We make end-of-line packing equipment and sell it from a catalogue to food and drink plants.
We need a floor-standing palletizing robot arm with a fork gripper that lays whole rows of cartons on pallets.

1. Volume: 300 a year.
2. Load: 200 kg hanging from the tool flange, gripper included.
3. Rows: 1,200 mm long (the pallet's side), up to 350 mm deep and 90 kg, of cartons 180 to 230 mm high. A row must stay square and drop no more than 15 mm when released.
4. Set-down: 500 to 1,700 mm above the floor, 1.3 to 1.8 m from the swing axis. Pick-up: 800 mm above the floor, up to 2.2 m out. We will slot the pick-up table to suit the gripper.
5. Pace: six rows a minute, with a quarter turn between table and pallet.
6. Repeatability: ±0.5 mm.
7. Some customers will fit their own, lighter tools and point them in any direction. The tool flange has the 125 mm hole circle and the 80 H7 centring bore of ISO 9409-1, with ten M10 and two 10 H7 dowel holes.
8. If power or air fails, the arm stays where it is and keeps the row.
9. The feet fit in a 1,000 mm square. The whole weighs at most 1,800 kg, for the trucks our customers have.
10. A separate cabinet, not part of this order, gives 200 V servo outputs, 24 V and a field bus. Air comes at 6 bar in an 8 mm hose.
11. Indoors, 5 to 40 °C, carton dust, two shifts a day. Every gear room can be regreased without dismantling.
12. Works cost: 35,000 euros without the cabinet.

**Design reasoning**

**Carrying 200 kg at the end of a long arm**

1. *Six axes.* A four-axis palletizer with parallel links keeps the flange level and needs fewer drives, but it can't point a customer's tool in any direction. So the arm has swing, shoulder, elbow, roll, bend and twist.

2. *Links of 1,150 and 1,045 mm.* The shoulder stands 285 mm out and 730 mm up, and leans 76° forward. Reach to the wrist centre is 285 + 1,150 sin 76° + 1,045 = 2,446 mm. The wrist hangs 681 mm above the tines' underside. Over the set-down area the lean stays between about 1° and 61°.

3. *An 800 mm pedestal.* With the base on the floor, the highest row at 1.8 m would need 2.24 m from shoulder to wrist, and the links give 2.195 m. Raised, the arm needs 1.74 m.

4. *A spring balancer at the shoulder.* At full lean with the forearm level, 200 kg at 2.16 m gives 4.2 kN m. The arm's own weight adds about 5.5 kN m (estimated masses). The drive is rated at 4.9 kN m.
   - A counterweight 0.5 m behind the axis would need about 1,140 kg, which breaks the mass limit.
   - Two nested springs pull a pin 190 mm from the axis. Their rates of 69 and 35 N/mm, squeezed 286 mm, give 30 kN. At a lever of 189 mm that is 5.6 kN m, so about 4.1 kN m is left for the drive. The worst place is near 45° of lean: load and arm pull with about 8.0 kN m there, and the springs with 19.4 kN × 168 mm = 3.3 kN m, which leaves 4.7 kN m.
   - Shear stress in the outer wire is 1.17 × 8 × 19,700 × 228 / (π × 27³) = 680 MPa, in 51CrV4 of 1,500 MPa. With the arm upright it falls to about 260 MPa, so the wire's fatigue life over two shifts a day has to be worked out.
   - The far trunnion stands 265 mm above its seat. 14 kN there gives 3.7 kN m, which two 20 mm dowels 104 mm apart take as a couple of 36 kN.

5. *Wrist motors at the elbow.* Three motors of about 12 kg each at the wrist would add 0.4 kN m to a shoulder with 0.2 kN m to spare. They sit in a row under the elbow and drive three concentric shafts: a 50.8 mm tube for roll, a 28.6 mm tube for bend and a 17.5 mm bar for twist.

**Six joints from two motor sizes**

6. *The cost aim decides this.* Three motors of 28.4 N m and three of 11.5 N m share two sets of parts. Bought cycloidal reducers bring their own main bearings and seals, and have little play.

| Axis | Needed | Rated / peak |
|---|---|---|
| Swing | 90°/s in 0.5 s: 7.5 kN m on about 2,400 kg m² | 3.1 / 7.8 kN m |
| Shoulder | 4.7 kN m, at 45° of lean | 4.9 / 12.2 kN m |
| Elbow | 3.2 kN m, forearm level | 4.9 / 12.2 kN m |
| Roll | 200 kg × 7.7 m/s² × 0.5 m = 0.77 kN m | 0.9 / 2.4 kN m |
| Bend | 200 kg × 6 m/s² × 0.5 m = 0.6 kN m | 0.92 / 2.5 kN m |
| Twist | light: the row turns about its middle | 0.6 / 1.5 kN m |

The shoulder motor gives 28.4 × 201 × 0.86 = 4.9 kN m. The bearings' tilting ratings are to be confirmed with the reducers' maker.

7. *A hollow swing joint.* The motor stands beside the centre and drives a 120-tooth gear, so the harness rises through a 101.6 mm sleeve.

**Holding a row and letting go of it**

8. *Tines that withdraw.* Suction would depend on every carton's lid, and side clamps alone would depend on friction. Eight tines carry the row, two clamp bars press it down and two end hooks hold its ends.
   - The tines stand 392 mm in front of the stripper plate. A 400 mm stroke draws their tips 8 mm behind its face, and the plate holds the row back.
   - The bars leave 262 mm when open and 162 mm when closed.
   - Tines are 9.53 mm S355, thin for a small drop. With the clamps' 1,508 N taken at the row's centre, each tine carries 299 N at 248 mm. On 36 mm of net width that is 136 MPa.
   - The fork slides on two 31.75 mm shafts in four ball-bearing blocks. The shafts still fill the rear blocks at full stroke.

9. *Stock sections for the gripper.* Tube, bar and plate need no tooling. Deck, rails and yoke are 6061-T6, because their weight comes off the payload.

**Iron below the elbow, aluminium beyond it**

10. Each kilogram at the wrist costs 21 N m at the shoulder, so elbow housing, forearm and wrist housings are A356. Base, turning head, lower arm and balancer are ductile iron, which is stiffer and cheaper.

11. *Pedestal.* A hard stop with the arm upright tips it with the shoulder's peak, about 6 kN of inertia at 1.53 m, and 690 kg of arm and load 285 mm out: 12.2 + 9.2 + 1.9 = 23 kN m. Over feet 660 mm apart that is 35 kN, less 4 kN of weight: 15.5 kN on each of two M20 anchors.

**Making 300 a year**

- Large housings: sand-cast and milled. At this volume a pattern pays and a die doesn't. They get 1 to 1.5° of draft and about 4 mm of stock on machined faces.
- Gears: 16MnCr5, with spur teeth hobbed and mitre teeth milled, then case-hardened and ground on their fits. The four idlers are alike, and so are the wrist's four bearing cartridges.
- Drive shafts: bar or drawn tube, ground only where something fits.
- Pedestal, fork and the gripper's side frames: sawn tube and cut plate, welded. The pedestal's top is drilled after welding.
- Motor housings: sawn from one extrusion for each size.
- Bought: reducers, frameless motors, brakes, encoders, bearings, cylinders, valve terminal, connectors.

**Lines that follow six joints**

- The harness is clipped on both sides of each main joint.
- The gripper's hose runs outside, with separate slack for each wrist axis: 2,100 mm through three rings for roll, a 500 mm bow for bend, and 2,500 mm coiled round the flange for twist.

**Order of assembly and service**

1. Weld and anchor the pedestal. Build and test the motors on the bench.
2. Join base, swing reducer and head. Set them on the pedestal and add the swing motor.
3. Fit the shoulder reducer, lower arm and shoulder motor.
4. Squeeze the balancer's springs in a press. A split collar under the eye holds them until the balancer is pinned in. Never open or unpin it without the collar. A warning won't stop every customer's fitter, so the 21 screws of cap, crank pin, trunnions and stand have hexagons that shear off on tightening and leave smooth heads. Cap and crank pin alone wouldn't do, as a drawn trunnion frees the springs too. Only our works, which drill the screws out, open or unpin it. Taking the lower arm or its reducer off the shoulder frees the springs as well, and the 16 and 24 bolts there are still plain socket screws: before release they must get such heads too.
5. Build the elbow with its gears and motors and bolt it on. Add forearm and wrist.
6. Fit the gripper, harness and hose. Grease, set the encoders and test the brakes.

Seven grease rooms each have a nipple and a vent plug. A motor comes off with its pinion, and at shoulder and elbow with the joint's only brake. Before release both joints must therefore get a locking pin that holds the loaded arm while the motor is off. That need is missed: the pins' places and sizes, and bosses in the castings for 4.7 kN m at the shoulder and 3.2 kN m at the elbow, have to be worked out. A dead motor can't drive the arm to its pin, so a crane must take the arm's weight and bring it there with the brake released.

**Check against the brief**

1. 300 a year: the processes suit it.
2. 200 kg hanging: not shown yet, as estimated masses leave only about 4% of the shoulder's rated torque. The arm's links are to be weighed, and heavier ones need a stronger balancer. With the same load stretched out level, the shoulder, roll and bend axes pass their rated torque, so such tools must be lighter.
3. Rows: length met, with 1,232 mm between the hooks; depth and height met. The gripper is estimated at 85 to 95 kg, which leaves room for 90 kg with 15 kg or more to spare; it is to be weighed too. Drop is 9.5 mm, or 13.9 mm where the tines' screw heads rest on cartons below: met, as the controller folds the hooks out before the last 10 mm of descent. The cycle that the model plays doesn't have this yet: there they fold out only after set-down. Squareness is to be tested, as each hook touches only the lower edge of one end.
4. Heights and reach: met; 2.39 m at the pick-up height.
5. Six rows a minute: to be tested. Two quarter turns take 3 s, fork and clamp about 2.7 s. At 90°/s the main motors run at twice the speed where 28.4 N m makes 4.5 kW, so their heating needs a test too. Each ramp of the swing takes over twice its reducer's rated torque, and 96% of the peak on an estimated inertia. The reducer's life at this pace must be calculated; if it falls short, a larger one or slower ramps are needed.
6. ±0.5 mm: to be tested.
7. Any direction: met, as roll and twist turn ±360° and bend ±125°. The flange: met, with ten M10 and two 10 H7 holes on the 125 mm circle and the 80 H7 bore.
8. Power failure: the brakes hold 43 × 201 = 8.6 kN m at shoulder and elbow, against 4.7 and 3.2, and at least 20 × 74 = 1.5 kN m at the wrist, against 200 kg × 9.81 m/s² × 0.5 m = 0.98: met at standstill. How far a moving arm runs on is to be tested. Air failure: the tines still carry the row, and a check valve and double-solenoid valves keep the clamps' state; to be tested.
9. Feet 880 mm across, met. Mass 1,635 kg by estimate, only 9% under the limit and without the missing stops, dampers and pins: open until these are drawn and the whole is weighed.
10. Supplies: 200 V motors, 24 V brakes and valves, field bus and 8 mm air line, met. The encoders' 5 V must come from the servo drives, which the buyer has yet to confirm.
11. Regreasing: met. Dust, hose life and running at 5 and 40 °C: to be tested.
12. Cost: not costed; prices of bought parts, castings and labour have yet to be added up. Decisions 6, 9 and 10 serve it.

Only the shoulder has padded stops. The other arm joints rely on the controller for their limits, which saves parts and leaves a risk during setting up. An overrun at roll, bend or twist can tear the hose, so stops for these need designing as well. Swing and elbow sweep the load furthest and must get padded stops too before release. That need is missed: 2,400 kg m² at 90°/s bring 3.0 kJ, and a pad of the shoulder's size, squeezed by 10 of its 20 mm, would have to push back with 300 kN on average. Longer dampers have to be worked out, with castings and floor anchors that take the blow. The shoulder needs them too, as its own pads are too small: 200 kg at 2.16 m and 90°/s alone bring 1.15 kJ, or 115 kN over the same 10 mm. Even a horn and two pads of the shoulder's size take 120 mm, so at the drum's 310 mm radius the swing loses at least 22° of its full turn. The model still lacks these stops and dampers, the locking pins at shoulder and elbow, and the shear-off heads on the shoulder reducer's 40 bolts.

design.py (build123d, millimetres) builds the pieces and their assembly, and ends with product, the parts list, where each made piece names the folder of its shop programs. Part 1 of 6:

FILE: design.py
"""Six-axis palletizing robot, 200 kg, on a pedestal, with a fork gripper for rows of cartons."""

import math
from functools import cache
from typing import NamedTuple

from build123d import *


# ---------------------------------------------------------------- Axes
PEDESTAL_HIGH = 800  # floor to the base's underside
SHOULDER_OUT, SHOULDER_UP = 285, 730
LOWER_ARM = 1150
FOREARM = 1045  # its axis crosses the elbow's
FLANGE_OUT = 225

SWING = 26  # from the base's front
LEAN = 18  # lower arm, forward of upright
DIP = 5.5  # forearm, below level
BEND = 82.5  # flange, down from the forearm's line
TWIST = 12

# ---------------------------------------------------------------- Shop standards
DRAFT = 1.5
STOCK = 4  # on the machined faces of castings
LEAD_IN = 0.8
PLAY = 0.04  # off a spigot's diameter
TIGHT = 0.03  # shrink fit of a keyed gear or a rotor, ground on both sides
WIDE_PLAY = 0.16  # off a spigot whose seat is too large for the boring head
SNUG = 0.02  # interference of a bearing's rings (m5, N7), and play of a pin (g6)
LIGHT = 0.012  # interference of a small bearing's inner ring (k5)
BACKLASH = 0.1  # off a tooth's thickness; the teeth are finish-hobbed, not ground
POINT = 140  # of drills
PITCH = {3: 0.5, 4: 0.7, 5: 0.8, 6: 1, 8: 1.25, 10: 1.5, 12: 1.75, 16: 2, 20: 2.5, 24: 3}
CLEARANCE = {3: 3.4, 4: 4.5, 5: 5.5, 6: 6.6, 8: 9, 10: 11, 12: 13.5, 16: 17.5, 20: 22}
SCREW_HEAD = {3: 5.5, 4: 7, 5: 8.5, 6: 10, 8: 13, 10: 16, 12: 18, 16: 24, 20: 30}
HEX_KEY = {3: 2.5, 4: 3, 5: 4, 6: 5, 8: 6, 10: 8, 12: 10, 16: 14, 20: 17}
CLINCH = {4: (5.4, 7.9, 2), 5: (6.4, 8.7, 2), 6: (8.7, 11, 4)}  # a self-clinching nut's shank, body and height
ON_FLOOR = (Align.CENTER, Align.CENTER, Align.MIN)


def facing(z_dir, x_dir):
    return lambda x=0, y=0, z=0: Plane((x, y, z), x_dir, z_dir).location


# Places on a link, named for the way their z points: the arm reaches to the front, and its left side is the near one
up, down = facing((0, 0, 1), (1, 0, 0)), facing((0, 0, -1), (1, 0, 0))
far, near = facing((0, 1, 0), (1, 0, 0)), facing((0, -1, 0), (1, 0, 0))
back, front = facing((1, 0, 0), (0, 1, 0)), facing((-1, 0, 0), (0, 1, 0))
FLIP = Rot(180, 0, 0)


def lift(z):
    return Pos(0, 0, z)


def spin(angle):
    return Rot(0, 0, angle)


def polar(radius, angle, about=(0, 0)):
    return about[0] + radius * math.cos(math.radians(angle)), about[1] + radius * math.sin(math.radians(angle))


def circle(pcd, count, start=0):
    return tuple(polar(pcd / 2, start + 360 * k / count) for k in range(count))


def grid(xs, ys):
    return tuple((x, y) for x in xs for y in ys)


def both(size):
    return -size, size


CENTRE = ((0, 0),)

# The links' frames
BASE = lift(PEDESTAL_HIGH) * spin(-SWING)
HEAD = lift(PEDESTAL_HIGH)
ARM = HEAD * Pos(-SHOULDER_OUT, 0, SHOULDER_UP) * Rot(0, -LEAN, 0)
ELBOW = ARM * lift(LOWER_ARM) * Rot(0, LEAN - DIP, 0)
WRIST = ELBOW * Pos(-FOREARM, 0, 0)
HAND = WRIST * Rot(0, 90 - BEND, 0)
TOOL = HAND * lift(-FLANGE_OUT) * spin(-TWIST)


# ---------------------------------------------------------------- Features
class Holes(NamedTuple):
    """Like holes, down from the plane at: through, flat (bottomed), tapped, tapped through, reamed or reamed through."""

    at: Location
    spots: tuple
    d: float
    depth: float
    kind: str = "through"
    fine: float = 0

    @property
    def pitch(self):
        return self.fine or PITCH[self.d]

    @property
    def drill_d(self):
        return round(self.d - self.pitch + 0.01, 1) if "tapped" in self.kind else self.d - 0.2 if "reamed" in self.kind else self.d

    @property
    def full_depth(self):
        return self.depth + (2 * self.pitch if self.kind == "tapped through" else 1 if "through" in self.kind else 0)

    @property
    def drill_depth(self):
        return self.full_depth + (2 * self.pitch if self.kind == "tapped" else 1 if "reamed" in self.kind else 0)

    @property
    def tip_depth(self):
        return self.drill_depth + (0 if self.kind == "flat" else self.drill_d / 2 / math.tan(math.radians(POINT / 2)))

    def cutters(self):
        r, core = self.d / 2, self.drill_d / 2
        hole = revolved([(0, 0), (r, 0), *([(r, -self.full_depth), (core, -self.full_depth)] if core < r else []), (core, -self.drill_depth),
                         (0, -self.tip_depth)])
        return [self.at * Pos(*spot) * hole for spot in self.spots]


class Seat(NamedTuple):
    """A round face or bore with its floor at at. One with a lead-in is a fit; boss leaves a spigot standing."""

    at: Location
    d: float
    high: float
    lead: float = 0
    boss: float = 0

    def cutters(self):
        r, b, h, c = self.d / 2, self.boss / 2, self.high, self.lead
        corners = [(b, 0), (r, 0), (r, h), (b - c, h), (b, h - c)] if b else [(0, 0), (r, 0), (r, h - c), (r + c, h), (0, h)]
        return [self.at * revolved(corners)]


class Pad(NamedTuple):
    """A milled flat or slot with its floor at at."""

    at: Location
    long: float
    wide: float
    high: float
    corner: float = 8.5

    def cutters(self):
        with BuildPart() as pad:
            with BuildSketch():
                if 2 * self.corner < self.wide:
                    RectangleRounded(self.long, self.wide, self.corner)
                else:
                    SlotOverall(self.long, self.wide)
            extrude(amount=self.high)
        return [self.at * pad.part]


class Bolts(NamedTuple):
    """A pattern of socket screws. Their frame lies in the joint face, with z toward the heads."""

    size: int
    long: float
    grip: float
    spots: tuple
    button: bool = False  # ISO 7380 in place of ISO 4762, where cartons pass
    shear: bool = False  # the hexagon breaks off on tightening, where only the works may undo it

    def clinched(self, at, thick):
        """Holes for self-clinching nuts, where sheet is too thin to tap."""
        return [Holes(at, self.spots, CLINCH[self.size][0], thick)]

    def tapped(self, at, through=0):
        depth = through or math.ceil(self.long - self.grip + 1.6 * PITCH[self.size])
        return [Holes(at, self.spots, self.size, depth, "tapped through" if through else "tapped")]

    def clear(self, at, sunk=0):
        bores = [Holes(at * lift(self.grip + sunk), self.spots, SCREW_HEAD[self.size] + 2, sunk, "flat")] if sunk else []
        return bores + [Holes(at * lift(self.grip), self.spots, CLEARANCE[self.size], self.grip)]


class Key(NamedTuple):
    """A parallel key to DIN 6885 A; on its shaft it lies along z, on the +x side."""

    wide: float
    high: float
    long: float
    sunk: float

    def place(self, d, z):
        return Plane((d / 2 - self.sunk, 0, z), (0, 0, 1), (1, 0, 0)).location

    def seat(self, d, z):
        return Pad(self.place(d, z), self.long, self.wide, self.sunk + 1, self.wide / 2)

    def reach(self, d):
        return d / 2 - self.sunk + self.high + 0.3


class Bearing(NamedTuple):
    code: str
    bore: float
    d: float
    wide: float
    grams: float

    @property
    def journal(self):
        return self.bore + (SNUG if self.bore > 50 else LIGHT)

    @property
    def seat(self):
        return self.d - SNUG


def steps(start, *runs):
    """Corners (r, z) of a stepped round from z = start: each run is a diameter and the z where it ends."""
    ends = [start, *(z for _, z in runs)]
    return [(d / 2, z) for (d, _), a, b in zip(runs, ends, ends[1:]) for z in (a, b)]


def section(outside, inside=None, edge=0.5):
    """Half section of a turned piece, with a chamfer on each square outer corner."""
    ring = list(dict.fromkeys(outside + (inside or [(0, outside[0][1]), (0, outside[-1][1])])[::-1]))
    corners = []
    for a, p, b in zip(ring[-1:] + ring, ring, ring[1:] + ring[:1]):
        u, v = Vector(*a) - Vector(*p), Vector(*b) - Vector(*p)
        size = min(edge, u.length / 3, v.length / 3)
        square = p[0] > 0 and v.normalized().cross(u.normalized()).Z > 0.99 and abs(u.X * u.Y) < 1e-9
        corners += [tuple(Vector(*p) + w.normalized() * size)[:2] for w in (u, v)] if square and size > 0.2 else [p]
    return corners


def outline(corners):
    """A polygon; a corner with a third number is rounded to that radius."""
    corners = list(dict.fromkeys(corners))
    area = sum(a[0] * b[1] - a[1] * b[0] for a, b in zip(corners, corners[1:] + corners[:1]))
    with BuildSketch() as sketch:
        Polygon(*[c[:2] for c in corners[:: 1 if area > 0 else -1]], align=None)
        for x, y, radius in (c for c in corners if len(c) > 2):
            fillet(sketch.vertices().sort_by_distance((x, y, 0))[0], radius)
    return sketch.sketch


def revolved(corners):
    with BuildPart() as body:
        with BuildSketch(Plane.XZ):
            add(outline(corners))
        revolve(axis=Axis.Z)
    return body.part


def drafted(sketch, high, edge=0):
    """An outline drawn up from the parting with draft, and rounded at its top edge."""
    with BuildPart() as body:
        extrude(sketch, amount=high, dir=(0, 0, 1), taper=DRAFT)
        if edge:
            fillet(body.faces().sort_by(Axis.Z)[-1].edges(), edge)
    return body.part


def two_sided(sketch, above, below, edge=0):
    """An outline drawn both ways from the parting."""
    with BuildPart() as body:
        add(drafted(sketch, above, edge))
        add(drafted(sketch, below, edge).mirror(Plane.XY))
    return body.part


def roof(z0, z1, half=400):
    """A block that gives level faces their draft from the parting at y = 0."""
    fall = half * math.tan(math.radians(1.1))
    with BuildPart() as block:
        with BuildSketch(Plane.YZ):
            add(outline([(0, z0), (half, z0 + fall), (half, z1 - fall), (0, z1), (-half, z1 - fall), (-half, z0 + fall)]))
        extrude(amount=half, both=True)
    return block.part


def lying(corners):
    """A round that is cast on its side, with draft on both ends."""
    ends = [c[1] for c in corners]
    with BuildPart() as body:
        add(revolved(corners))
        add(roof(min(ends) + 0.3, max(ends) - 0.3), mode=Mode.INTERSECT)
    return body.part


def cuts(features):
    return [cutter for feature in features for cutter in feature.cutters()]


def keyway(key, d, z0, z1):
    with BuildPart() as slot:
        with Locations((key.reach(d) / 2, 0, z0)):
            Box(key.reach(d), key.wide, z1 - z0, align=ON_FLOOR)
    return slot.part


def half_tooth(module, teeth, radius):
    """Half the angle of an involute tooth of 20 degrees at that radius."""
    involute = lambda a: math.tan(a) - a
    pitch_r, pressure = module * teeth / 2, math.radians(20)
    at = math.acos(min(1, pitch_r * math.cos(pressure) / radius))
    return math.degrees((math.pi * module / 2 - BACKLASH) / (2 * pitch_r) + involute(pressure) - involute(at))


class Gear(NamedTuple):
    """A spur gear: its teeth run from z0 to z1 on a turned blank, with a keyway in the bore."""

    module: float
    teeth: int
    z0: float
    z1: float
    blank: list
    key: Key = None
    bore: float = 0

    def gaps(self):
        pitch_r = self.module * self.teeth / 2
        root, tip = pitch_r - 1.25 * self.module, pitch_r + 1.1 * self.module
        foot = max(root, pitch_r * math.cos(math.radians(20)))
        point = lambda r, side: polar(r, 180 / self.teeth + side * (180 / self.teeth - half_tooth(self.module, self.teeth, r)))
        with BuildPart() as gap:
            with BuildSketch(Plane.XY.offset(self.z0)):
                with BuildLine():
                    for side in (1, -1):
                        ThreePointArc(point(foot, side), point(pitch_r, side), point(tip, side))
                    Polyline(*dict.fromkeys([point(foot, 1), point(root, 1), point(root, -1), point(foot, -1)]))
                    Line(point(tip, 1), point(tip, -1))
                make_face()
            extrude(amount=self.z1 - self.z0)
        return [spin(360 * k / self.teeth) * gap.part for k in range(self.teeth)]


def tip_d(module, teeth):
    return module * (teeth + 2)


def heading(a, b):
    return math.degrees(math.atan2(b[1] - a[1], b[0] - a[0]))


def idler_centre(a, from_a, b, from_b):
    """The centre of an idler at these distances from its two neighbours; a negative from_a takes the side to the right of a to b."""
    span = math.dist(a, b)
    off = math.degrees(math.acos((from_a**2 + span**2 - from_b**2) / (2 * abs(from_a) * span)))
    return polar(abs(from_a), heading(a, b) + math.copysign(off, from_a), a)


def in_mesh(teeth, angle, toward, other_teeth):
    """The angle at which a gear stands, to mesh with one that stands at angle and sees it in the direction toward."""
    return toward + 180 - (180 - teeth * (toward - angle)) / other_teeth


def spur_gear(gear, holes=()):
    with BuildPart() as wheel:
        add(revolved(gear.blank))
        add(gear.gaps() + cuts(holes), mode=Mode.SUBTRACT)
        if gear.key:
            ends = [z for _, z in gear.blank]
            add(keyway(gear.key, gear.bore, min(ends), max(ends)), mode=Mode.SUBTRACT)
    return wheel.part


def turned(corners, features=()):
    with BuildPart() as piece:
        with BuildSketch(Plane.XZ):
            add(outline(corners))
        revolve(axis=Axis.Z)
        for feature in features:
            add(feature.cutters(), mode=Mode.SUBTRACT)
    return piece.part


def plate(sketch, thick, features=()):
    with BuildPart() as piece:
        extrude(sketch, amount=thick, dir=(0, 0, 1))
        for feature in features:
            add(feature.cutters(), mode=Mode.SUBTRACT)
    return piece.part


def casting(body, cores, features=()):
    with BuildPart() as piece:
        add(body)
        for core in cores:
            add(core, mode=Mode.SUBTRACT)
        for feature in features:
            add(feature.cutters(), mode=Mode.SUBTRACT)
    return piece.part


class Tube(NamedTuple):
    """Rectangular hollow section, standing on z = 0."""

    wide: float
    deep: float
    wall: float
    long: float

    @property
    def corner(self):
        return round(1.5 * self.wall)


def box_tube(tube, features=()):
    with BuildPart() as piece:
        with BuildSketch():
            RectangleRounded(tube.wide, tube.deep, tube.corner)
            RectangleRounded(tube.wide - 2 * tube.wall, tube.deep - 2 * tube.wall, tube.corner - tube.wall, mode=Mode.SUBTRACT)
        extrude(amount=tube.long)
        for feature in features:
            add(feature.cutters(), mode=Mode.SUBTRACT)
    return piece.part


class Flange(NamedTuple):
    """A flange folded up from a sheet's edge. edge lies where the bend starts, x along it and y outward; leaf is drawn from the bend's end."""

    edge: Location
    x0: float
    x1: float
    leaf: Sketch
    angle: float = 90


def folded(web, flanges, thick):
    """Sheet with its underside on z = 0, bent with an inner radius of one thickness and a half."""
    radius = 1.5 * thick
    with BuildPart() as sheet:
        extrude(web, amount=thick, dir=(0, 0, 1))
        for flange in flanges:
            hinge = Axis((0, 0, thick + radius), (1, 0, 0))
            with BuildPart(mode=Mode.PRIVATE) as fold:
                with BuildSketch(Plane.XZ):
                    with Locations((flange.x0, 0)):
                        Rectangle(flange.x1 - flange.x0, thick, align=Align.MIN)
                revolve(axis=hinge, revolution_arc=flange.angle)
                add(plate(flange.leaf, thick).rotate(hinge, flange.angle))
            add(flange.edge * fold.part)
    return sheet.part


def pierced(corners, *holes):
    """An outline with round holes, each given as a diameter and its spots."""
    with BuildSketch() as sketch:
        add(outline(corners))
        for d, spots in holes:
            with Locations(*spots):
                Circle(d / 2, mode=Mode.SUBTRACT)
    return sketch.sketch


def oblong(x0, x1, y0, y1, *radius):
    return [(x0, y0, *radius), (x1, y0, *radius), (x1, y1, *radius), (x0, y1, *radius)]


# ---------------------------------------------------------------- Standard parts
KEY_5, KEY_6_SHORT, KEY_6, KEY_8, KEY_10 = Key(5, 5, 12, 3), Key(6, 6, 14, 3.5), Key(6, 6, 20, 3.5), Key(8, 7, 20, 4), Key(10, 8, 32, 5)
B6203, B6204, B6205 = Bearing("6203", 17, 40, 12, 65), Bearing("6204", 20, 47, 14, 106), Bearing("6205", 25, 52, 15, 128)
B62_28, B6208, B6010 = Bearing("62/28", 28, 58, 16, 175), Bearing("6208", 40, 80, 18, 370), Bearing("6010", 50, 80, 16, 260)
B6903, B6817 = Bearing("6903", 17, 30, 7, 18), Bearing("6817", 85, 110, 13, 270)
CLIP_WIDE, CLIP_BAND, CLIP_TAB = 15, 2.5, 2
CLIP_SCREW = Bolts(6, 10, CLIP_TAB, CENTRE)
TRUNK_CLIP, ARM_CLIP, MOTOR_CLIP, HOSE_CLIP, COIL_CLIP, GRIPPER_CLIP = 31, 23, 20, 20, 14, 11  # bores of the rubber-lined clips
PIN_COLLAR = 2.2  # the recess for a diamond pin's collar
RING_BORE, RING_SECTION, RING_HIGH, RING_STUD = 36, 12, 32, 10  # the rings that the gripper's hose slides through
HOLDER_HIGH, HOLDER_BALL, HOLDER_STUD = 55, 36, 9  # the ball-jointed holders that grip it on the wrist
PLUG_LONG = 8  # DIN 906, M10 x 1
NIPPLE = Holes(up(), CENTRE, 10, 9, "tapped", 1)  # DIN 71412, M10 x 1


def clip_reach(bore):
    """From a clip's screw to the middle of its loop."""
    return bore / 2 + 10


def clip_eye(bore):
    """The middle of a clip's loop, with z along the cable."""
    return far(clip_reach(bore), 0, bore / 2 + CLIP_BAND)


@cache
def make_screw(size, long):
    with BuildPart() as screw:
        add(revolved(section(steps(-long, (size, 0), (SCREW_HEAD[size], size)), edge=min(0.1 * size, 0.6))))
        with BuildSketch(Plane.XY.offset(size)):
            RegularPolygon(HEX_KEY[size] / 2, 6, major_radius=False)
        extrude(amount=-0.55 * size, mode=Mode.SUBTRACT)
    return screw.part


def make_button_screw(size, long):
    r, high = 0.875 * size, 0.55 * size
    with BuildPart() as screw:
        add(revolved([(0, -long), (size / 2, -long), (size / 2, 0), (r, 0), (r, 0.15 * high), (0.62 * r, high, 0.45 * size), (0, high)]))
        with BuildSketch(Plane.XY.offset(high)):
            RegularPolygon(5 * size / 16, 6, major_radius=False)
        extrude(amount=-0.6 * high, mode=Mode.SUBTRACT)
    return screw.part


def make_shear_screw(size, long):
    """As it stays after tightening: the hexagon has broken off a smooth cone."""
    r = SCREW_HEAD[size] / 2
    return revolved([(0, -long), (size / 2, -long), (size / 2, 0), (r, 0), (r, 0.6 * size), (0.35 * size, size), (0, size)])


def make_clinch_nut(size):
    shank, body, high = CLINCH[size]
    return turned(section(steps(-0.9, (shank, 0), (body, high)), steps(-0.9, (size, high)), 0))


def make_set_screw(size, long):
    with BuildPart() as screw:
        add(revolved(section(steps(-long, (size, 0)), edge=0.3)))
        with BuildSketch():
            RegularPolygon(size / 4, 6, major_radius=False)
        extrude(amount=-0.4 * size, mode=Mode.SUBTRACT)
    return screw.part


def make_nut(size, flats, high, insert=0):
    with BuildPart() as nut:
        with BuildSketch():
            RegularPolygon(flats / 2, 6, major_radius=False)
            Circle(size / 2, mode=Mode.SUBTRACT)
        extrude(amount=high)
        if insert:  # the collar round a lock nut's nylon ring
            add(revolved([(size / 2, high), (0.47 * flats, high), (0.4 * flats, high + insert), (size / 2, high + insert)]))
    return nut.part


@cache
def make_key(key):
    with BuildPart() as bar:
        with BuildSketch():
            SlotOverall(key.long, key.wide)
        extrude(amount=key.high)
    return bar.part


@cache
def make_ring(bore, d, long):
    """A plain bush, a bearing's ring, or with no bore a dowel."""
    return turned(section(steps(0, (d, long)), steps(0, (bore, long)), 0.4))


def raceway(b, play):
    """Where a bearing's rings part; the row of balls goes with the inner ring."""
    land, balls = (b.bore + share * (b.d - b.bore) + 2 * play for share in (0.35, 0.75))
    return steps(0, (land, b.wide / 4 - play), (balls, 3 * b.wide / 4 + play), (land, b.wide))


def make_inner_ring(b):
    return turned(section(raceway(b, 0), steps(0, (b.bore, b.wide)), 0.3))


def make_outer_ring(b):
    return turned(section(steps(0, (b.d, b.wide)), raceway(b, 0.04), 0.3))


@cache
def make_seal(bore, d, wide):
    """Rotary shaft seal, DIN 3760 A."""
    r, rim = bore / 2, d / 2
    return turned([(r + 1.5, 0), (rim, 0), (rim, wide), (rim - 1.5, wide), (rim - 1.5, 1.5), (r + 3, 1.5), (r + 2.5, wide - 1), (r, wide - 1),
                   (r, wide - 2), (r + 1.5, 2)])


@cache
def make_clip(bore):
    with BuildPart() as clip:
        with BuildSketch(Plane.XZ):
            with Locations((-7, 0)):
                Rectangle(clip_reach(bore) + 7, CLIP_TAB, align=Align.MIN)
            with Locations((clip_reach(bore), bore / 2 + CLIP_BAND)):
                Circle(bore / 2 + CLIP_BAND - 0.1)
                Circle(bore / 2, mode=Mode.SUBTRACT)
        extrude(amount=CLIP_WIDE / 2, both=True)
        add(cuts(CLIP_SCREW.clear(up())), mode=Mode.SUBTRACT)
    return clip.part


def make_diamond_pin(d, long):
    """Its shank is pressed in up to a collar, which the joint shuts in; its head is relieved along x, and bears on two narrow lands."""
    with BuildPart() as pin:
        with BuildSketch():
            Circle((d - PLAY) / 2)
            Polygon((0.35 * d, 0), (0, 0.63 * d), (-0.35 * d, 0), (0, -0.63 * d), mode=Mode.INTERSECT)
        extrude(amount=long)
        Cylinder((d + SNUG) / 2, long / 2 - PIN_COLLAR, align=ON_FLOOR)
        with Locations((0, 0, long / 2 - PIN_COLLAR)):
            Cylinder(d / 2 + 1.5, PIN_COLLAR - 0.2, align=ON_FLOOR)
    return pin.part


def dowel_pair_holes(at, spots, d, depth, kind="reamed"):
    """In the piece that carries a dowel and a diamond pin."""
    return [Holes(at, spots[1:], d + 4, PIN_COLLAR, "flat"), Holes(at, spots, d, depth, kind)]


def make_eye(bore, thick, high):
    with BuildPart() as eye:
        add(revolved(section(steps(-RING_STUD, (CLIP_SCREW.size, 0), (13, high - bore / 2 - 2)))))
        with Locations(back(z=high)):
            Torus((bore + thick) / 2, thick / 2)
    return eye.part


def make_hose_holder():
    socket = HOLDER_BALL / 2 + 4
    with BuildPart() as holder:
        with BuildSketch():
            RegularPolygon(6.5, 6, major_radius=False, rotation=30)
        extrude(amount=HOLDER_HIGH - socket + 2)
        with Locations((0, 0, -HOLDER_STUD)):
            Cylinder(4, HOLDER_STUD, align=ON_FLOOR)
        with Locations(back(z=HOLDER_HIGH)):
            Cylinder(socket, 14)
            Sphere(HOLDER_BALL / 2 + PLAY, mode=Mode.SUBTRACT)
    return holder.part


def make_hose_ball():
    with BuildPart() as ball:
        Sphere(HOLDER_BALL / 2)
        Cylinder(HOLDER_BALL, 22, mode=Mode.INTERSECT)
        Hole(HOSE_CLIP / 2)
    return ball.part


def stud_hole(at, size=8):
    """The thread for a post, holder or eye."""
    return Holes(at, CENTRE, size, RING_STUD + 0.5, "tapped")


@cache
def make_grease_nipple():
    with BuildPart() as nipple:
        add(revolved([(0, -5.5), (5, -5.5), (5, 0), (3.5, 4), (2.4, 7.5), (3.25, 9), (2, 12), (0, 12)]))
        with BuildSketch():
            RegularPolygon(5.5, 6, major_radius=False)
        extrude(amount=4)
    return nipple.part


def grease_port(at, depth):
    """A spot face, the nipple's thread and the drilling behind it."""
    return [Holes(at * lift(8), CENTRE, 20, 8, "flat"), NIPPLE._replace(at=at), Holes(at, CENTRE, 6, depth)]


def vent(at, depth):
    """Where old grease leaves while new is pumped in; a sunk plug closes it."""
    return [NIPPLE._replace(at=at * lift(STOCK), depth=NIPPLE.depth + STOCK), Holes(at, CENTRE, 6, depth)]


# ---------------------------------------------------------------- Servo motors
# A motor's mounting face is z = 0
FLANGE_THICK, HOUSING_END, SHIELD_END = 20, 190, 206
FLANGE_SPIGOT, REGISTER, SHIELD_BOSS = 4, 4, 6
FRONT_BEARING_END = FLANGE_THICK + REGISTER
WAVE_WIDE, WAVE_THICK, WAVE_ROOM, WAVE_FREE = 4, 0.5, 1.5, 2.7  # the front bearing floats on a wave washer, and the rear one locates the rotor
SHAFT_SHOULDER, SEAL_WIDE = -6, 7
WINDING = 9
BRAKE_FACE = HOUSING_END - SHIELD_BOSS
BRAKE_LONG, BRAKE_HUB_LONG = 36, 24
ENCODER_SOCKET_Z = 240
BLOCK_WIDE, BLOCK_DEEP, BLOCK_HIGH, BLOCK_HOOD = 96, 43, 48, 72  # the shoulder motor's connector, size 10B
BLOCK_SCREWS = Bolts(4, 10, 5, grid(both(32), both(26)))
ENCODER_D, ENCODER_HIGH, ENCODER_STUB, SHAFT_END = 50, 22, 12, 226
ENCODER_SCREWS = Bolts(3, 8, 2, circle(58, 2))
ENCODER_HUB, ENCODER_GRUB_Z = 18, 15
ENCODER_GRUB = Holes(far(0, (ENCODER_HUB - SNUG) / 2, ENCODER_GRUB_Z), CENTRE, 3, (ENCODER_HUB - ENCODER_STUB) / 2, "tapped through")
CAP_WALL, CAP_FOOT, CAP_TOP = 7, 6, 4


class Motor(NamedTuple):
    name: str
    side: float  # of the square flange
    pilot: float
    bolts: Bolts
    notch: float  # where the housing's corners are cut back for the bolts
    stator: float
    rotor: float
    rotor_seat: float
    shaft: float
    reach: float
    key: Key
    front_bearing: Bearing
    rear_bearing: Bearing
    waves: int
    seal: float
    brake: float
    brake_seat: float
    brake_key: Key
    ties: Bolts
    cap: float
    long: float
    stack_from: float
    stack_to: float
    socket_z: float
    socket_thread: float
    cups: float  # where the leads are soldered, out from the housing's side

    @property
    def half(self):
        return self.side / 2 - 2

    @property
    def bore(self):
        """The stator is bonded in: at working heat the aluminium would outgrow a light shrink fit."""
        return self.stator + WIDE_PLAY

    @property
    def wave_d(self):
        return self.front_bearing.d - 1

    @property
    def wave_z(self):
        return FRONT_BEARING_END - self.front_bearing.wide - WAVE_ROOM

    @property
    def key_z(self):
        return (SHAFT_SHOULDER - self.reach) / 2

    @property
    def brake_screws(self):
        return Bolts(5, 45, BRAKE_LONG, circle(self.brake - 12, 3))

    @property
    def cap_screws(self):
        return Bolts(4, 12, CAP_FOOT, circle(self.cap + 10, 4, 45))

    @property
    def power_socket(self):
        return far(0, self.half, self.socket_z)

    @property
    def stack(self):
        return self.stack_to - self.stack_from

    @property
    def encoder_socket(self):
        return far(0, self.cap / 2 - 1.5, ENCODER_SOCKET_Z)


TIE_GRIP = SHIELD_END - FLANGE_THICK
MAIN_MOTOR = Motor("Main motor", side=180, pilot=114.3, bolts=Bolts(12, 35, FLANGE_THICK, circle(200, 4, 45)), notch=59, stator=164, rotor=114,
                   rotor_seat=45, shaft=35, reach=55, key=KEY_10,
                   front_bearing=B6208, rear_bearing=B6205, waves=6, seal=62, brake=125, brake_seat=30, brake_key=KEY_8,
                   ties=Bolts(8, 200, TIE_GRIP, circle(180, 4, 30)), cap=110, long=275,
                   stack_from=34, stack_to=132, socket_z=158, socket_thread=25, cups=10)
WRIST_MOTOR = Motor("Wrist motor", side=130, pilot=110, bolts=Bolts(8, 35, FLANGE_THICK, circle(145, 4, 45)), notch=43, stator=110, rotor=70,
                    rotor_seat=28, shaft=22, reach=44, key=KEY_6,
                    front_bearing=B6205, rear_bearing=B6203, waves=4, seal=40, brake=96, brake_seat=22, brake_key=KEY_6,
                    ties=Bolts(8, 200, TIE_GRIP, circle(128, 4, 30)), cap=86, long=258,
                    stack_from=36, stack_to=114, socket_z=135, socket_thread=20, cups=-9)


def motor_flange_outline(m):
    a, b = m.side / 2, m.side / 2 - 8
    return outline([(a, -b), (a, b), (b, a), (-b, a), (-a, b), (-a, -b), (-b, -a), (b, -a)])


def motor_outline(m):
    corner = [(m.half, m.notch, 3), (m.notch, m.notch, 8.5), (m.notch, m.half, 3)]
    return outline([(c * x - s * y, s * x + c * y, r) for c, s in ((1, 0), (0, 1), (-1, 0), (0, -1)) for x, y, r in corner])


def motor_flange_cuts(m):
    return [
        Seat(up(z=FLANGE_THICK), 1.5 * m.side, REGISTER, LEAD_IN, boss=m.bore - WIDE_PLAY),
        Seat(up(z=m.wave_z), m.front_bearing.d + SNUG, FRONT_BEARING_END - m.wave_z, LEAD_IN),
        Seat(up(), m.seal - 5, m.wave_z),
        *m.bolts.clear(up()),
        *m.ties.tapped(up(z=FLANGE_THICK), through=FLANGE_THICK),
        Seat(down(), 1.5 * m.side, FLANGE_SPIGOT, LEAD_IN, boss=m.pilot - WIDE_PLAY),
        Seat(down(z=SEAL_WIDE - FLANGE_SPIGOT), m.seal, SEAL_WIDE, LEAD_IN),
    ]


def motor_flange(m):
    with BuildPart() as flange:
        with BuildSketch(Plane.XY.offset(-FLANGE_SPIGOT)):
            add(motor_flange_outline(m))
        extrude(amount=FLANGE_SPIGOT + FRONT_BEARING_END)
        for feature in motor_flange_cuts(m):
            add(feature.cutters(), mode=Mode.SUBTRACT)
    return flange.part


def motor_housing_profile(m, bore):
    with BuildSketch() as profile:
        add(motor_outline(m))
        Circle(bore / 2, mode=Mode.SUBTRACT)
        with Locations(*m.ties.spots):
            Circle(CLEARANCE[m.ties.size] / 2, mode=Mode.SUBTRACT)
    return profile.sketch


def motor_housing_holes(m):
    """The main motors' housing takes a round receptacle or a connector block."""
    return [Holes(m.power_socket, CENTRE, m.socket_thread, m.half - m.stator / 2 + 1, "tapped through", 1.5),
            *(BLOCK_SCREWS.tapped(m.power_socket) if m is MAIN_MOTOR else [])]


def motor_housing(m):
    with BuildPart() as housing:
        with BuildSketch(Plane.XY.offset(FLANGE_THICK)):
            add(motor_housing_profile(m, m.bore))
        extrude(amount=HOUSING_END - FLANGE_THICK)
        chamfer(housing.edges().filter_by(GeomType.CIRCLE).filter_by(lambda e: abs(e.radius - m.bore / 2) < 0.1), LEAD_IN)
        add(cuts(motor_housing_holes(m)), mode=Mode.SUBTRACT)
    return housing.part


def motor_shield_cuts(m):
    bearing_floor = BRAKE_FACE + m.rear_bearing.wide
    return [
        Seat(down(z=HOUSING_END), 1.5 * m.side, SHIELD_BOSS, LEAD_IN, boss=m.bore - WIDE_PLAY),
        Seat(down(z=bearing_floor), m.rear_bearing.seat, m.rear_bearing.wide, LEAD_IN),
        *m.brake_screws.tapped(down(z=BRAKE_FACE)),
        Seat(up(z=bearing_floor - 1), m.rear_bearing.d - 10, SHIELD_END - bearing_floor + 1),
        Holes(up(z=SHIELD_END), m.ties.spots, CLEARANCE[m.ties.size], SHIELD_END - HOUSING_END),
        *m.cap_screws.tapped(up(z=SHIELD_END)),
        *ENCODER_SCREWS.tapped(up(z=SHIELD_END)),
    ]


def motor_shield(m):
    with BuildPart() as shield:
        with BuildSketch(Plane.XY.offset(BRAKE_FACE)):
            add(motor_outline(m))
        extrude(amount=SHIELD_END - BRAKE_FACE)
        for feature in motor_shield_cuts(m):
            add(feature.cutters(), mode=Mode.SUBTRACT)
    return shield.part


def motor_shaft_section(m):
    return section(steps(-m.reach, (m.shaft, SHAFT_SHOULDER), (m.front_bearing.journal, FRONT_BEARING_END), (m.rotor_seat + 3, m.stack_from),
                         (m.rotor_seat + TIGHT, m.stack_to),
                         (m.brake_seat + 4, BRAKE_FACE - BRAKE_HUB_LONG), (m.brake_seat, BRAKE_FACE),
                         (m.rear_bearing.journal, BRAKE_FACE + m.rear_bearing.wide), (ENCODER_STUB - SNUG, SHAFT_END)))


def motor_shaft_cuts(m):
    return [m.key.seat(m.shaft, m.key_z), m.brake_key.seat(m.brake_seat, BRAKE_FACE - BRAKE_HUB_LONG / 2)]


def motor_cap_section(m):
    return section(steps(SHIELD_END, (m.cap + 20, SHIELD_END + CAP_FOOT), (m.cap, m.long)),
                   steps(SHIELD_END, (m.cap - 2 * CAP_WALL, m.long - CAP_TOP), (0, m.long)), 2)


def motor_cap_cuts(m):
    return [*m.cap_screws.clear(up(z=SHIELD_END)), Holes(m.encoder_socket * lift(2), CENTRE, 22, 2, "flat"),
            Holes(m.encoder_socket, CENTRE, 16, CAP_WALL, "tapped through", 1.5)]


def motor_shaft(m):
    with BuildPart() as spindle:
        add(turned(motor_shaft_section(m), motor_shaft_cuts(m)))
        add(revolved([(0, SHAFT_END - 3.5), (2, SHAFT_END), (0, SHAFT_END)]), mode=Mode.SUBTRACT)  # centre hole
    return spindle.part


def make_main_motor_flange():
    return motor_flange(MAIN_MOTOR)


def make_main_motor_housing():
    return motor_housing(MAIN_MOTOR)


def make_main_motor_shield():
    return motor_shield(MAIN_MOTOR)


def make_main_motor_shaft():
    return motor_shaft(MAIN_MOTOR)


def make_main_motor_cap():
    return turned(motor_cap_section(MAIN_MOTOR), motor_cap_cuts(MAIN_MOTOR))


def make_wrist_motor_flange():
    return motor_flange(WRIST_MOTOR)


def make_wrist_motor_housing():
    return motor_housing(WRIST_MOTOR)


def make_wrist_motor_shield():
    return motor_shield(WRIST_MOTOR)


def make_wrist_motor_shaft():
    return motor_shaft(WRIST_MOTOR)


def make_wrist_motor_cap():
    return turned(motor_cap_section(WRIST_MOTOR), motor_cap_cuts(WRIST_MOTOR))


def make_stator(m):
    """The stack and the heads of its twelve coils."""
    inner, outer = m.rotor / 2 + 0.8, m.stator / 2
    with BuildPart() as stator:
        add(revolved(oblong(inner, outer, m.stack_from, m.stack_to)))
        with BuildSketch(Plane.XY.offset(m.stack_from - WINDING)):
            with PolarLocations((inner + outer) / 2 - 1, 12):
                RectangleRounded(outer - inner - 7, inner / 2, 4)
        extrude(amount=m.stack + 2 * WINDING)
    return stator.part


def make_rotor(m):
    """The rotor's core with its ten magnets."""
    with BuildPart() as rotor:
        with BuildSketch(Plane.XY.offset(m.stack_from)):
            Circle(m.rotor / 2)
            Circle(m.rotor_seat / 2, mode=Mode.SUBTRACT)
            with PolarLocations(m.rotor / 2, 10):
                Rectangle(7, 3, mode=Mode.SUBTRACT)
        extrude(amount=m.stack)
    return rotor.part


def make_wave_washer(m):
    """Its crests stand 0.3 into the ring that they press on."""
    rise = WAVE_ROOM + 0.3 - WAVE_THICK
    with BuildPart() as wave:
        for phase in range(0, 361, 45):
            with BuildSketch(Plane.XZ.rotated((0, 0, phase / m.waves))):
                with Locations(((m.wave_d - WAVE_WIDE) / 2, WAVE_THICK / 2 + rise * (1 + math.sin(math.radians(phase))) / 2)):
                    Rectangle(WAVE_WIDE, WAVE_THICK)
        loft()
    with BuildPart() as washer:
        with PolarLocations(0, m.waves):
            add(wave.part)
    return washer.part


def make_brake(m):
    """Coil body, armature and friction plate; z = 0 bolts to the rear shield."""
    hub = m.brake_seat + 16
    return turned(section(steps(0, (m.brake, BRAKE_LONG)), steps(0, (hub, 5), (m.brake - 22, 12), (hub, BRAKE_LONG))), m.brake_screws.clear(up()))


def make_brake_disc(m):
    hub = m.brake_seat + 14
    with BuildPart() as disc:
        add(revolved(section(steps(1, (hub, 5.2), (m.brake - 24, 11.8), (hub, BRAKE_HUB_LONG)), steps(1, (m.brake_seat, BRAKE_HUB_LONG)))))
        add(keyway(m.brake_key, m.brake_seat, 0, BRAKE_HUB_LONG), mode=Mode.SUBTRACT)
    return disc.part


def make_encoder():
    with BuildPart() as encoder:
        with BuildSketch():
            SlotOverall(ENCODER_D + 16, 10)
        extrude(amount=ENCODER_SCREWS.grip)
        Cylinder(ENCODER_D / 2, ENCODER_HIGH, align=ON_FLOOR)
        add(revolved(section(steps(0, (ENCODER_HUB + 0.4, 8), (ENCODER_D - 6, 12), (ENCODER_HUB + 0.4, ENCODER_HIGH - 1)), edge=0)),
            mode=Mode.SUBTRACT)
        add(cuts([*ENCODER_SCREWS.clear(up()), Holes(far(0, ENCODER_D / 2, ENCODER_GRUB_Z), CENTRE, 5, 18, "flat")]), mode=Mode.SUBTRACT)
    return encoder.part


def make_encoder_disc():
    return turned(section(steps(1, (ENCODER_HUB, 9), (ENCODER_D - 8, 11), (ENCODER_HUB, 19)), steps(1, (ENCODER_STUB, 19)), 0.3),
                  [ENCODER_GRUB._replace(at=ENCODER_GRUB.at * lift(0.5))])


STRAIGHT_MOUTH, LEAD_WAY = 24, 21
BLOCK_GLAND = front(-BLOCK_WIDE / 2 - 26, 0, BLOCK_HIGH + 44)


def make_power_socket():
    """M23 receptacle with an M25 x 1.5 thread; its solder cups lie inside its neck."""
    m = MAIN_MOTOR
    return turned(section(steps(-5, (m.socket_thread, 0), (30, m.cups + 2), (23, STRAIGHT_MOUTH)),
                          steps(-5, (LEAD_WAY, m.cups), (0, STRAIGHT_MOUTH - 2), (19, STRAIGHT_MOUTH))))


def make_connector_block():
    """The housing on the shoulder motor, with its pin insert and locking levers."""
    with BuildPart() as block:
        add(plate(outline(oblong(*both(BLOCK_WIDE / 2), *both(31), 4)), BLOCK_SCREWS.grip, BLOCK_SCREWS.clear(up())))
        add(plate(outline(oblong(*both(BLOCK_WIDE / 2), *both(BLOCK_DEEP / 2), 4)), BLOCK_HIGH))
        with Locations((0, 0, BLOCK_HIGH - 9)), GridLocations(BLOCK_WIDE - 18, 1, 2, 1):
            Box(26, BLOCK_DEEP + 1.6, 16)
        add(revolved(oblong(0, LEAD_WAY / 2 + 2, 0, MAIN_MOTOR.cups)), mode=Mode.SUBTRACT)
    return block.part


def make_connector_hood():
    """The plug on the connector block; its gland points to the side."""
    with BuildPart() as hood:
        with Locations((0, 0, BLOCK_HIGH)):
            add(drafted(outline(oblong(*both(BLOCK_WIDE / 2), *both(BLOCK_DEEP / 2), 9)), BLOCK_HOOD, 6))
        add(BLOCK_GLAND * revolved(section(steps(-32, (30, -12), (26, 0)), edge=2)))
    return hood.part


ANGLED_MOUTH = near(0, -34, 20)


def make_angled_socket():
    """M23 right-angle receptacle with an M20 x 1.5 thread."""
    with BuildPart() as socket:
        add(revolved(section(steps(WRIST_MOTOR.cups, (16, -7), (20, 0), (28, 33)), edge=1.5)))
        add(ANGLED_MOUTH * revolved(section(steps(-30, (23, 0)), steps(-30, (0, -2), (19, 0)))))
    return socket.part


def make_encoder_socket():
    """M12 receptacle with an M16 x 1.5 thread."""
    return turned(section(steps(-5, (16, 0), (20, 4), (12, 14)), steps(-5, (0, 12), (9, 14))))


# ---------------------------------------------------------------- Cycloidal reducers
class Reducer(NamedTuple):
    """The case's joint face is z = 0, with its flange above. The carrier runs in the case's own bearings from z0 to z1."""

    d: float
    pilot: float
    hub: float
    z0: float
    z1: float
    bore: float
    case_bolts: Bolts
    carrier_bolts: Bolts
    output_up: bool = True
    coupling: float = 0  # room for the end of the motor's shaft

    def journal(self, face, end):
        """Runs of the input shaft, with the collar of its bearing, where the case's joint face lies at face."""
        return (self.bore, face + 10), (self.bore + 8, face + 20), (self.bore, end)


CARRIER_PROUD, CARRIER_RECESS = 6, 4
SWING_REDUCER = Reducer(440, 380, 320, -38, 85, 138, Bolts(12, 60, 40, circle(412, 16, 11.25)), Bolts(16, 55, 30, circle(240, 12, 15)))
SHOULDER_REDUCER = Reducer(372, 324, 260, -38, 100, 36, Bolts(12, 55, 38, circle(350, 24, 7.5)), Bolts(16, 55, 30, circle(190, 16, 11.25)),
                           coupling=54)
ELBOW_REDUCER = Reducer(325, 276, 230, -36, 90, 36, Bolts(12, 55, 33, circle(302, 16, 11.25)), Bolts(16, 50, 26, circle(180, 12, 15)), coupling=54)
ROLL_REDUCER = Reducer(220, 174, 140, -24, 50, 64, Bolts(10, 45, 26, circle(198, 12, 15)), Bolts(10, 50, 35, circle(112, 8, 22.5)))
BEND_REDUCER = Reducer(186, 152, 120, -32, 30, 30, Bolts(8, 35, 19, circle(170, 12, 15)),
                       Bolts(12, 70, 52, tuple(polar(42, a + side) for a in (90, 210, 330) for side in (-30, 0, 30))), output_up=False)
TWIST_REDUCER = Reducer(186, 152, 112, -17, 43, 24, Bolts(8, 30, 16, circle(170, 12, 15)), Bolts(8, 20, 9, circle(98, 12, 15)))


def reducer_case(r):
    z0, z1 = (r.z0, r.z1 - CARRIER_PROUD) if r.output_up else (r.z0 + CARRIER_PROUD, r.z1)
    third = (z1 - z0) / 3
    outside = steps(z0, (r.pilot - WIDE_PLAY, 0), (r.d, r.case_bolts.grip), (r.pilot, z1))
    inside = steps(z0, (r.hub + 0.1, z0 + third), (r.hub + 16.2, z1 - third), (r.hub + 0.1, z1))
    return turned(section(outside, inside, 1), r.case_bolts.clear(up()))


def carrier_holes(r):
    return r.carrier_bolts.tapped(up(z=r.z1)) if r.output_up else r.carrier_bolts.clear(up(z=r.z0), sunk=r.z1 - r.z0 - r.carrier_bolts.grip)


def reducer_carrier(r):
    """The carrier with the rims of its two lobed discs, and the ends of its three cranks."""
    z0, z1 = (r.z0, r.z1 - CARRIER_PROUD) if r.output_up else (r.z0 + CARRIER_PROUD, r.z1)
    third, middle, hub = (z1 - z0) / 3, (z0 + z1) / 2, r.hub - WIDE_PLAY
    outside = steps(r.z0, (hub, z0 + third + 0.1), (r.hub + 16, middle - 0.5), (hub, middle + 0.5), (r.hub + 16, z1 - third - 0.1), (hub, r.z1))
    cranks = Holes(down(z=r.z0) if r.output_up else up(z=r.z1), circle((r.hub + r.bore) / 2, 3, 30), (r.hub - r.bore) / 5, 4, "flat")
    inside = steps(r.z0, *([(r.coupling, 0)] if r.coupling else [(r.bore + 0.1, 9.95), (r.bore + 8.1, 20.05)]), (r.bore + 0.1, r.z1))
    return turned(section(outside, inside, 1), [cranks, *carrier_holes(r)])


def reducer_input(outside, inside, key, bore, z0, z1):
    """A reducer's input gear: a sleeve with a keyed bore from z0 to z1."""
    with BuildPart() as sleeve:
        add(revolved(section(outside, inside)))
        add(keyway(key, bore, z0, z1), mode=Mode.SUBTRACT)
    return sleeve.part


def make_main_input():
    """In the motor's frame."""
    m = MAIN_MOTOR
    return reducer_input(steps(-145, (36, -64), (52, SHAFT_SHOULDER)), steps(-145, (0, -m.reach - 1), (m.shaft - 2 * TIGHT, SHAFT_SHOULDER)), m.key,
                         m.shaft, -m.reach - 1, SHAFT_SHOULDER)


# ---------------------------------------------------------------- Pedestal (in the base's frame)
TOP_SIDE, TOP_THICK = 830, 25.4
FOOT_LONG, FOOT_WIDE, FOOT_THICK, ANCHOR_D, ANCHOR_OUT = 220, 280, 19.05, 22, 100  # for eight M20 floor anchors, which come with the site
LEG = Tube(152.4, 76.2, 6.35, PEDESTAL_HIGH - TOP_THICK - FOOT_THICK)
LEG_OUT = 330
BRACE_OUT, BRACE_DOWN = 345, 365  # where a brace meets the legs' sides
BRACE = Tube(50.8, 63.5, 4.76, (BRACE_OUT - LEG.deep / 2) * math.sqrt(2))
BASE_BOLTS = Bolts(20, 65, 40, grid(both(315), both(250)) + grid(both(250), both(315)))
BASE_DOWELS, BASE_DOWEL_D, BASE_DOWEL_LONG = grid([0], both(310)), 16, 40
TOP_HOLES = [*BASE_BOLTS.tapped(up(z=TOP_THICK), through=TOP_THICK), Holes(up(z=TOP_THICK), BASE_DOWELS, BASE_DOWEL_D, TOP_THICK, "reamed through")]
FOOT_HOLES = [Holes(up(z=FOOT_THICK), grid([0], both(ANCHOR_OUT)), ANCHOR_D, FOOT_THICK)]


def pedestal_top_outline():
    return pierced(oblong(*both(TOP_SIDE / 2), *both(TOP_SIDE / 2), 10), (400, CENTRE))


def make_pedestal_top():
    return plate(pedestal_top_outline(), TOP_THICK, TOP_HOLES)


def pedestal_foot_outline():
    return outline(oblong(*both(FOOT_LONG / 2), *both(FOOT_WIDE / 2), 15))


def make_pedestal_foot():
    return plate(pedestal_foot_outline(), FOOT_THICK, FOOT_HOLES)


def make_pedestal_leg():
    return box_tube(LEG)


def make_pedestal_brace():
    with BuildPart() as brace:
        with Locations((0, 0, -BRACE.long)):
            add(box_tube(BRACE._replace(long=2 * BRACE.long)))
        for end in (1, -1):
            split(bisect_by=Plane((0, 0, end * BRACE.long / 2), z_dir=(-1, 0, end)), keep=Keep.BOTTOM)
    return brace.part


# ---------------------------------------------------------------- Base
BASE_HALF, BASE_WAIST, BASE_FOOT = 360, 338, 44
NECK_R, BASE_WALL, BASE_TOP = 238, 16, 275  # BASE_TOP bears the swing reducer's carrier
BASE_RIM = BASE_TOP + CARRIER_RECESS
SPOUT_HALF, SPOUT_TOP, SPOUT_END = 185, 160, 356
BOX_SCREWS = Bolts(6, 16, 3.04, grid([SPOUT_END - 18], (75, 130)))
BOX_SEATS = [near(y=-SPOUT_HALF), far(0, SPOUT_HALF, 75 + 130)]
BASE_CLIPS = [down(x, -clip_reach(TRUNK_CLIP), SPOUT_TOP - 14) * spin(-90) for x in (335, 250)]  # under the roof of the cables' tunnel
SLEEVE_D, SLEEVE_BORE, SLEEVE_FLANGE, SLEEVE_FLANGE_THICK = 110, 101.6, 126, 6
BASE_CUTS = [
    Pad(down(), 2 * BASE_HALF + 60, 2 * BASE_HALF + 60, STOCK + 1),
    Holes(down(), BASE_DOWELS, BASE_DOWEL_D, 22, "reamed"),
    Holes(down(z=BASE_TOP - 38), SWING_REDUCER.carrier_bolts.spots, 30, 8, "flat"),
    Seat(up(z=BASE_RIM), 380, STOCK + 1),
    Seat(up(z=BASE_TOP), SWING_REDUCER.hub, CARRIER_RECESS, LEAD_IN),
    Seat(up(z=BASE_TOP - SLEEVE_FLANGE_THICK), SLEEVE_FLANGE, SLEEVE_FLANGE_THICK, LEAD_IN),
    Holes(up(z=BASE_TOP), SWING_REDUCER.carrier_bolts.spots, CLEARANCE[16], SWING_REDUCER.carrier_bolts.grip),
    *BASE_BOLTS.clear(up(), sunk=6),
    *[hole for at in BASE_CLIPS for hole in CLIP_SCREW.tapped(at * FLIP * lift(14), through=14)],
    *[Pad(up(SPOUT_END - 10, y, 58), 70, 20, SPOUT_TOP - 56) for y in both(SPOUT_HALF + 10)],
]
BOX_HOLES = [hole for at in BOX_SEATS for hole in BOX_SCREWS.tapped(at)]


@cache
def base_body():
    a, w = BASE_HALF, BASE_WAIST
    side = [(a, -a, 60), (a, -195, 40), (w, -140, 40), (w, 140, 40), (a, 195, 40)]
    corners = [(a, -a, 60)] + [(c * x - s * y, s * x + c * y, r) for c, s in ((0, 1), (-1, 0), (0, -1)) for x, y, r in side]
    with BuildPart() as body:
        with Locations((0, 0, -STOCK)):
            add(drafted(outline(corners), BASE_FOOT + STOCK, 6))
            add(drafted(outline(oblong(120, SPOUT_END + 2, *both(SPOUT_HALF + 7), 14)), SPOUT_TOP + STOCK, 10))
        add(revolved([(0, 10), (315, 10), (312, BASE_FOOT - 2), (NECK_R + 13, 96, 30), (NECK_R + 12, 128, 4), (NECK_R + 1, 130, 3),
                      (NECK_R - 2, 225, 25), (180, 262, 10), (178, BASE_RIM + STOCK), (0, BASE_RIM + STOCK)]))
    return body.part


@cache
def base_cores():
    """The hollow under the reducer, and the cables' tunnel to the back."""
    inner, ceiling = NECK_R - BASE_WALL, BASE_TOP - 33
    with BuildPart() as core:
        add(revolved([(0, -60), (286, -60), (290, -STOCK), (289, 30, 10), (inner + 2, 92, 40), (inner - 2, 215, 15), (176, ceiling, 10),
                      (53, ceiling, 6), (50, BASE_RIM + 40), (0, BASE_RIM + 40)]))
        with BuildSketch(Plane.YZ.offset(150)):
            add(outline(oblong(*both(SPOUT_HALF - 28), 38, SPOUT_TOP - 14, 14)))
        extrude(amount=SPOUT_END - 130)
    return [core.part]


def make_base():
    return casting(base_body(), base_cores(), BASE_CUTS + BOX_HOLES)


# ---------------------------------------------------------------- Turning head
DRUM_R, SKIRT_Z, BAND_Z, DECK_Z, DECK_UNDER, DRUM_WALL = 310, 210, 260, 458, 436, 16
SWING_SEAT = down(z=BASE_TOP + SWING_REDUCER.z1)
SWING_MODULE, SWING_PINION_TEETH, SWING_GEAR_TEETH = 3, 22, 120
SWING_MOTOR_Y, SWING_MOTOR_Z = -SWING_MODULE * (SWING_PINION_TEETH + SWING_GEAR_TEETH) / 2, 466
SWING_MOTOR_SEAT = up(0, SWING_MOTOR_Y, SWING_MOTOR_Z)
NICHE_Y = -262  # floor of the niche round the swing motor's boss
DECK_SEAL = (SLEEVE_D, 130, 12)
SHOULDER = (-SHOULDER_OUT, SHOULDER_UP)
DISC_R, DISC_NEAR, DISC_FAR, DISH_Y = 205, 88, 60, -70
SHOULDER_SEAT, SHOULDER_MOTOR_SEAT = far(-SHOULDER_OUT, DISC_FAR, SHOULDER_UP), near(-SHOULDER_OUT, DISH_Y, SHOULDER_UP)
FORWARD, BACKWARD = 76, 60  # the lower arm's travel from upright
STOP_R, STOP_ANGLE, STOP_GAP, STOP_Y = 255, 119, 13.5, 30  # the arm's horn, and the angle from its middle to a pad's face
BUFFER_D, BUFFER_HIGH, BUFFER_STUD = 40, 20, 20
FRONT_STOP, REAR_STOP = STOP_ANGLE + FORWARD + STOP_GAP, STOP_ANGLE - BACKWARD - STOP_GAP

BUFFER_SEATS = [near(-SHOULDER_OUT, 0, SHOULDER_UP) * spin(angle) * Pos(STOP_R, 0) * Rot(way * (90 + DRAFT), 0, 0) * Pos(0, -way * STOP_Y)
                for angle, way in ((FRONT_STOP, 1), (REAR_STOP, -1))]
TRUNNION_X, BALANCER_Y, TRUNNION_HALF, TRUNNION_D, BOSS_R = 280, 285, 185, 50, 76
BOSS_NEAR, BOSS_FAR, STAND_Y = -6, BALANCER_Y - TRUNNION_HALF, BALANCER_Y + TRUNNION_HALF
TRUNNION_SCREWS = Bolts(10, 25, 6, circle(100, 4, 45), shear=True)
OUTRIGGER_Z = 465
STAND_BOLTS = Bolts(16, 65, 38.1, grid(both(48), both(36)), shear=True)
STAND_DOWELS, STAND_DOWEL_D, STAND_DOWEL_LONG = grid(both(52), [0]), 20, 50  # they keep the balancer's pull from turning the stand
STAND_SEAT = far(TRUNNION_X, STAND_Y, OUTRIGGER_Z)
ANGLE_LEG, ANGLE_WALL, ANGLE_LONG, ANGLE_CLIP_UP = 50.8, 6.35, 76, 36  # the bracket that holds a clip on a joint's axis
ANGLE_BACK = TRUNK_CLIP / 2 + CLIP_BAND
ANGLE_SCREWS = Bolts(5, 12, ANGLE_WALL, grid(both(28), [ANGLE_BACK + 40]))
DECK_BRACKET = up(0, -20, DECK_Z - 3) * spin(180)
HEAD_CLIPS = [up(-150, 225, DECK_Z - 6), up(-135, -165, DECK_Z - 6) * spin(110)]
HEAD_NIPPLES = [up(130, -110, DECK_Z - 4), near(-SHOULDER_OUT, DISH_Y, SHOULDER_UP - 135)]
HEAD_VENTS = [up(-60, 150, DECK_Z - 4), near(-SHOULDER_OUT, DISH_Y, SHOULDER_UP + 135)]
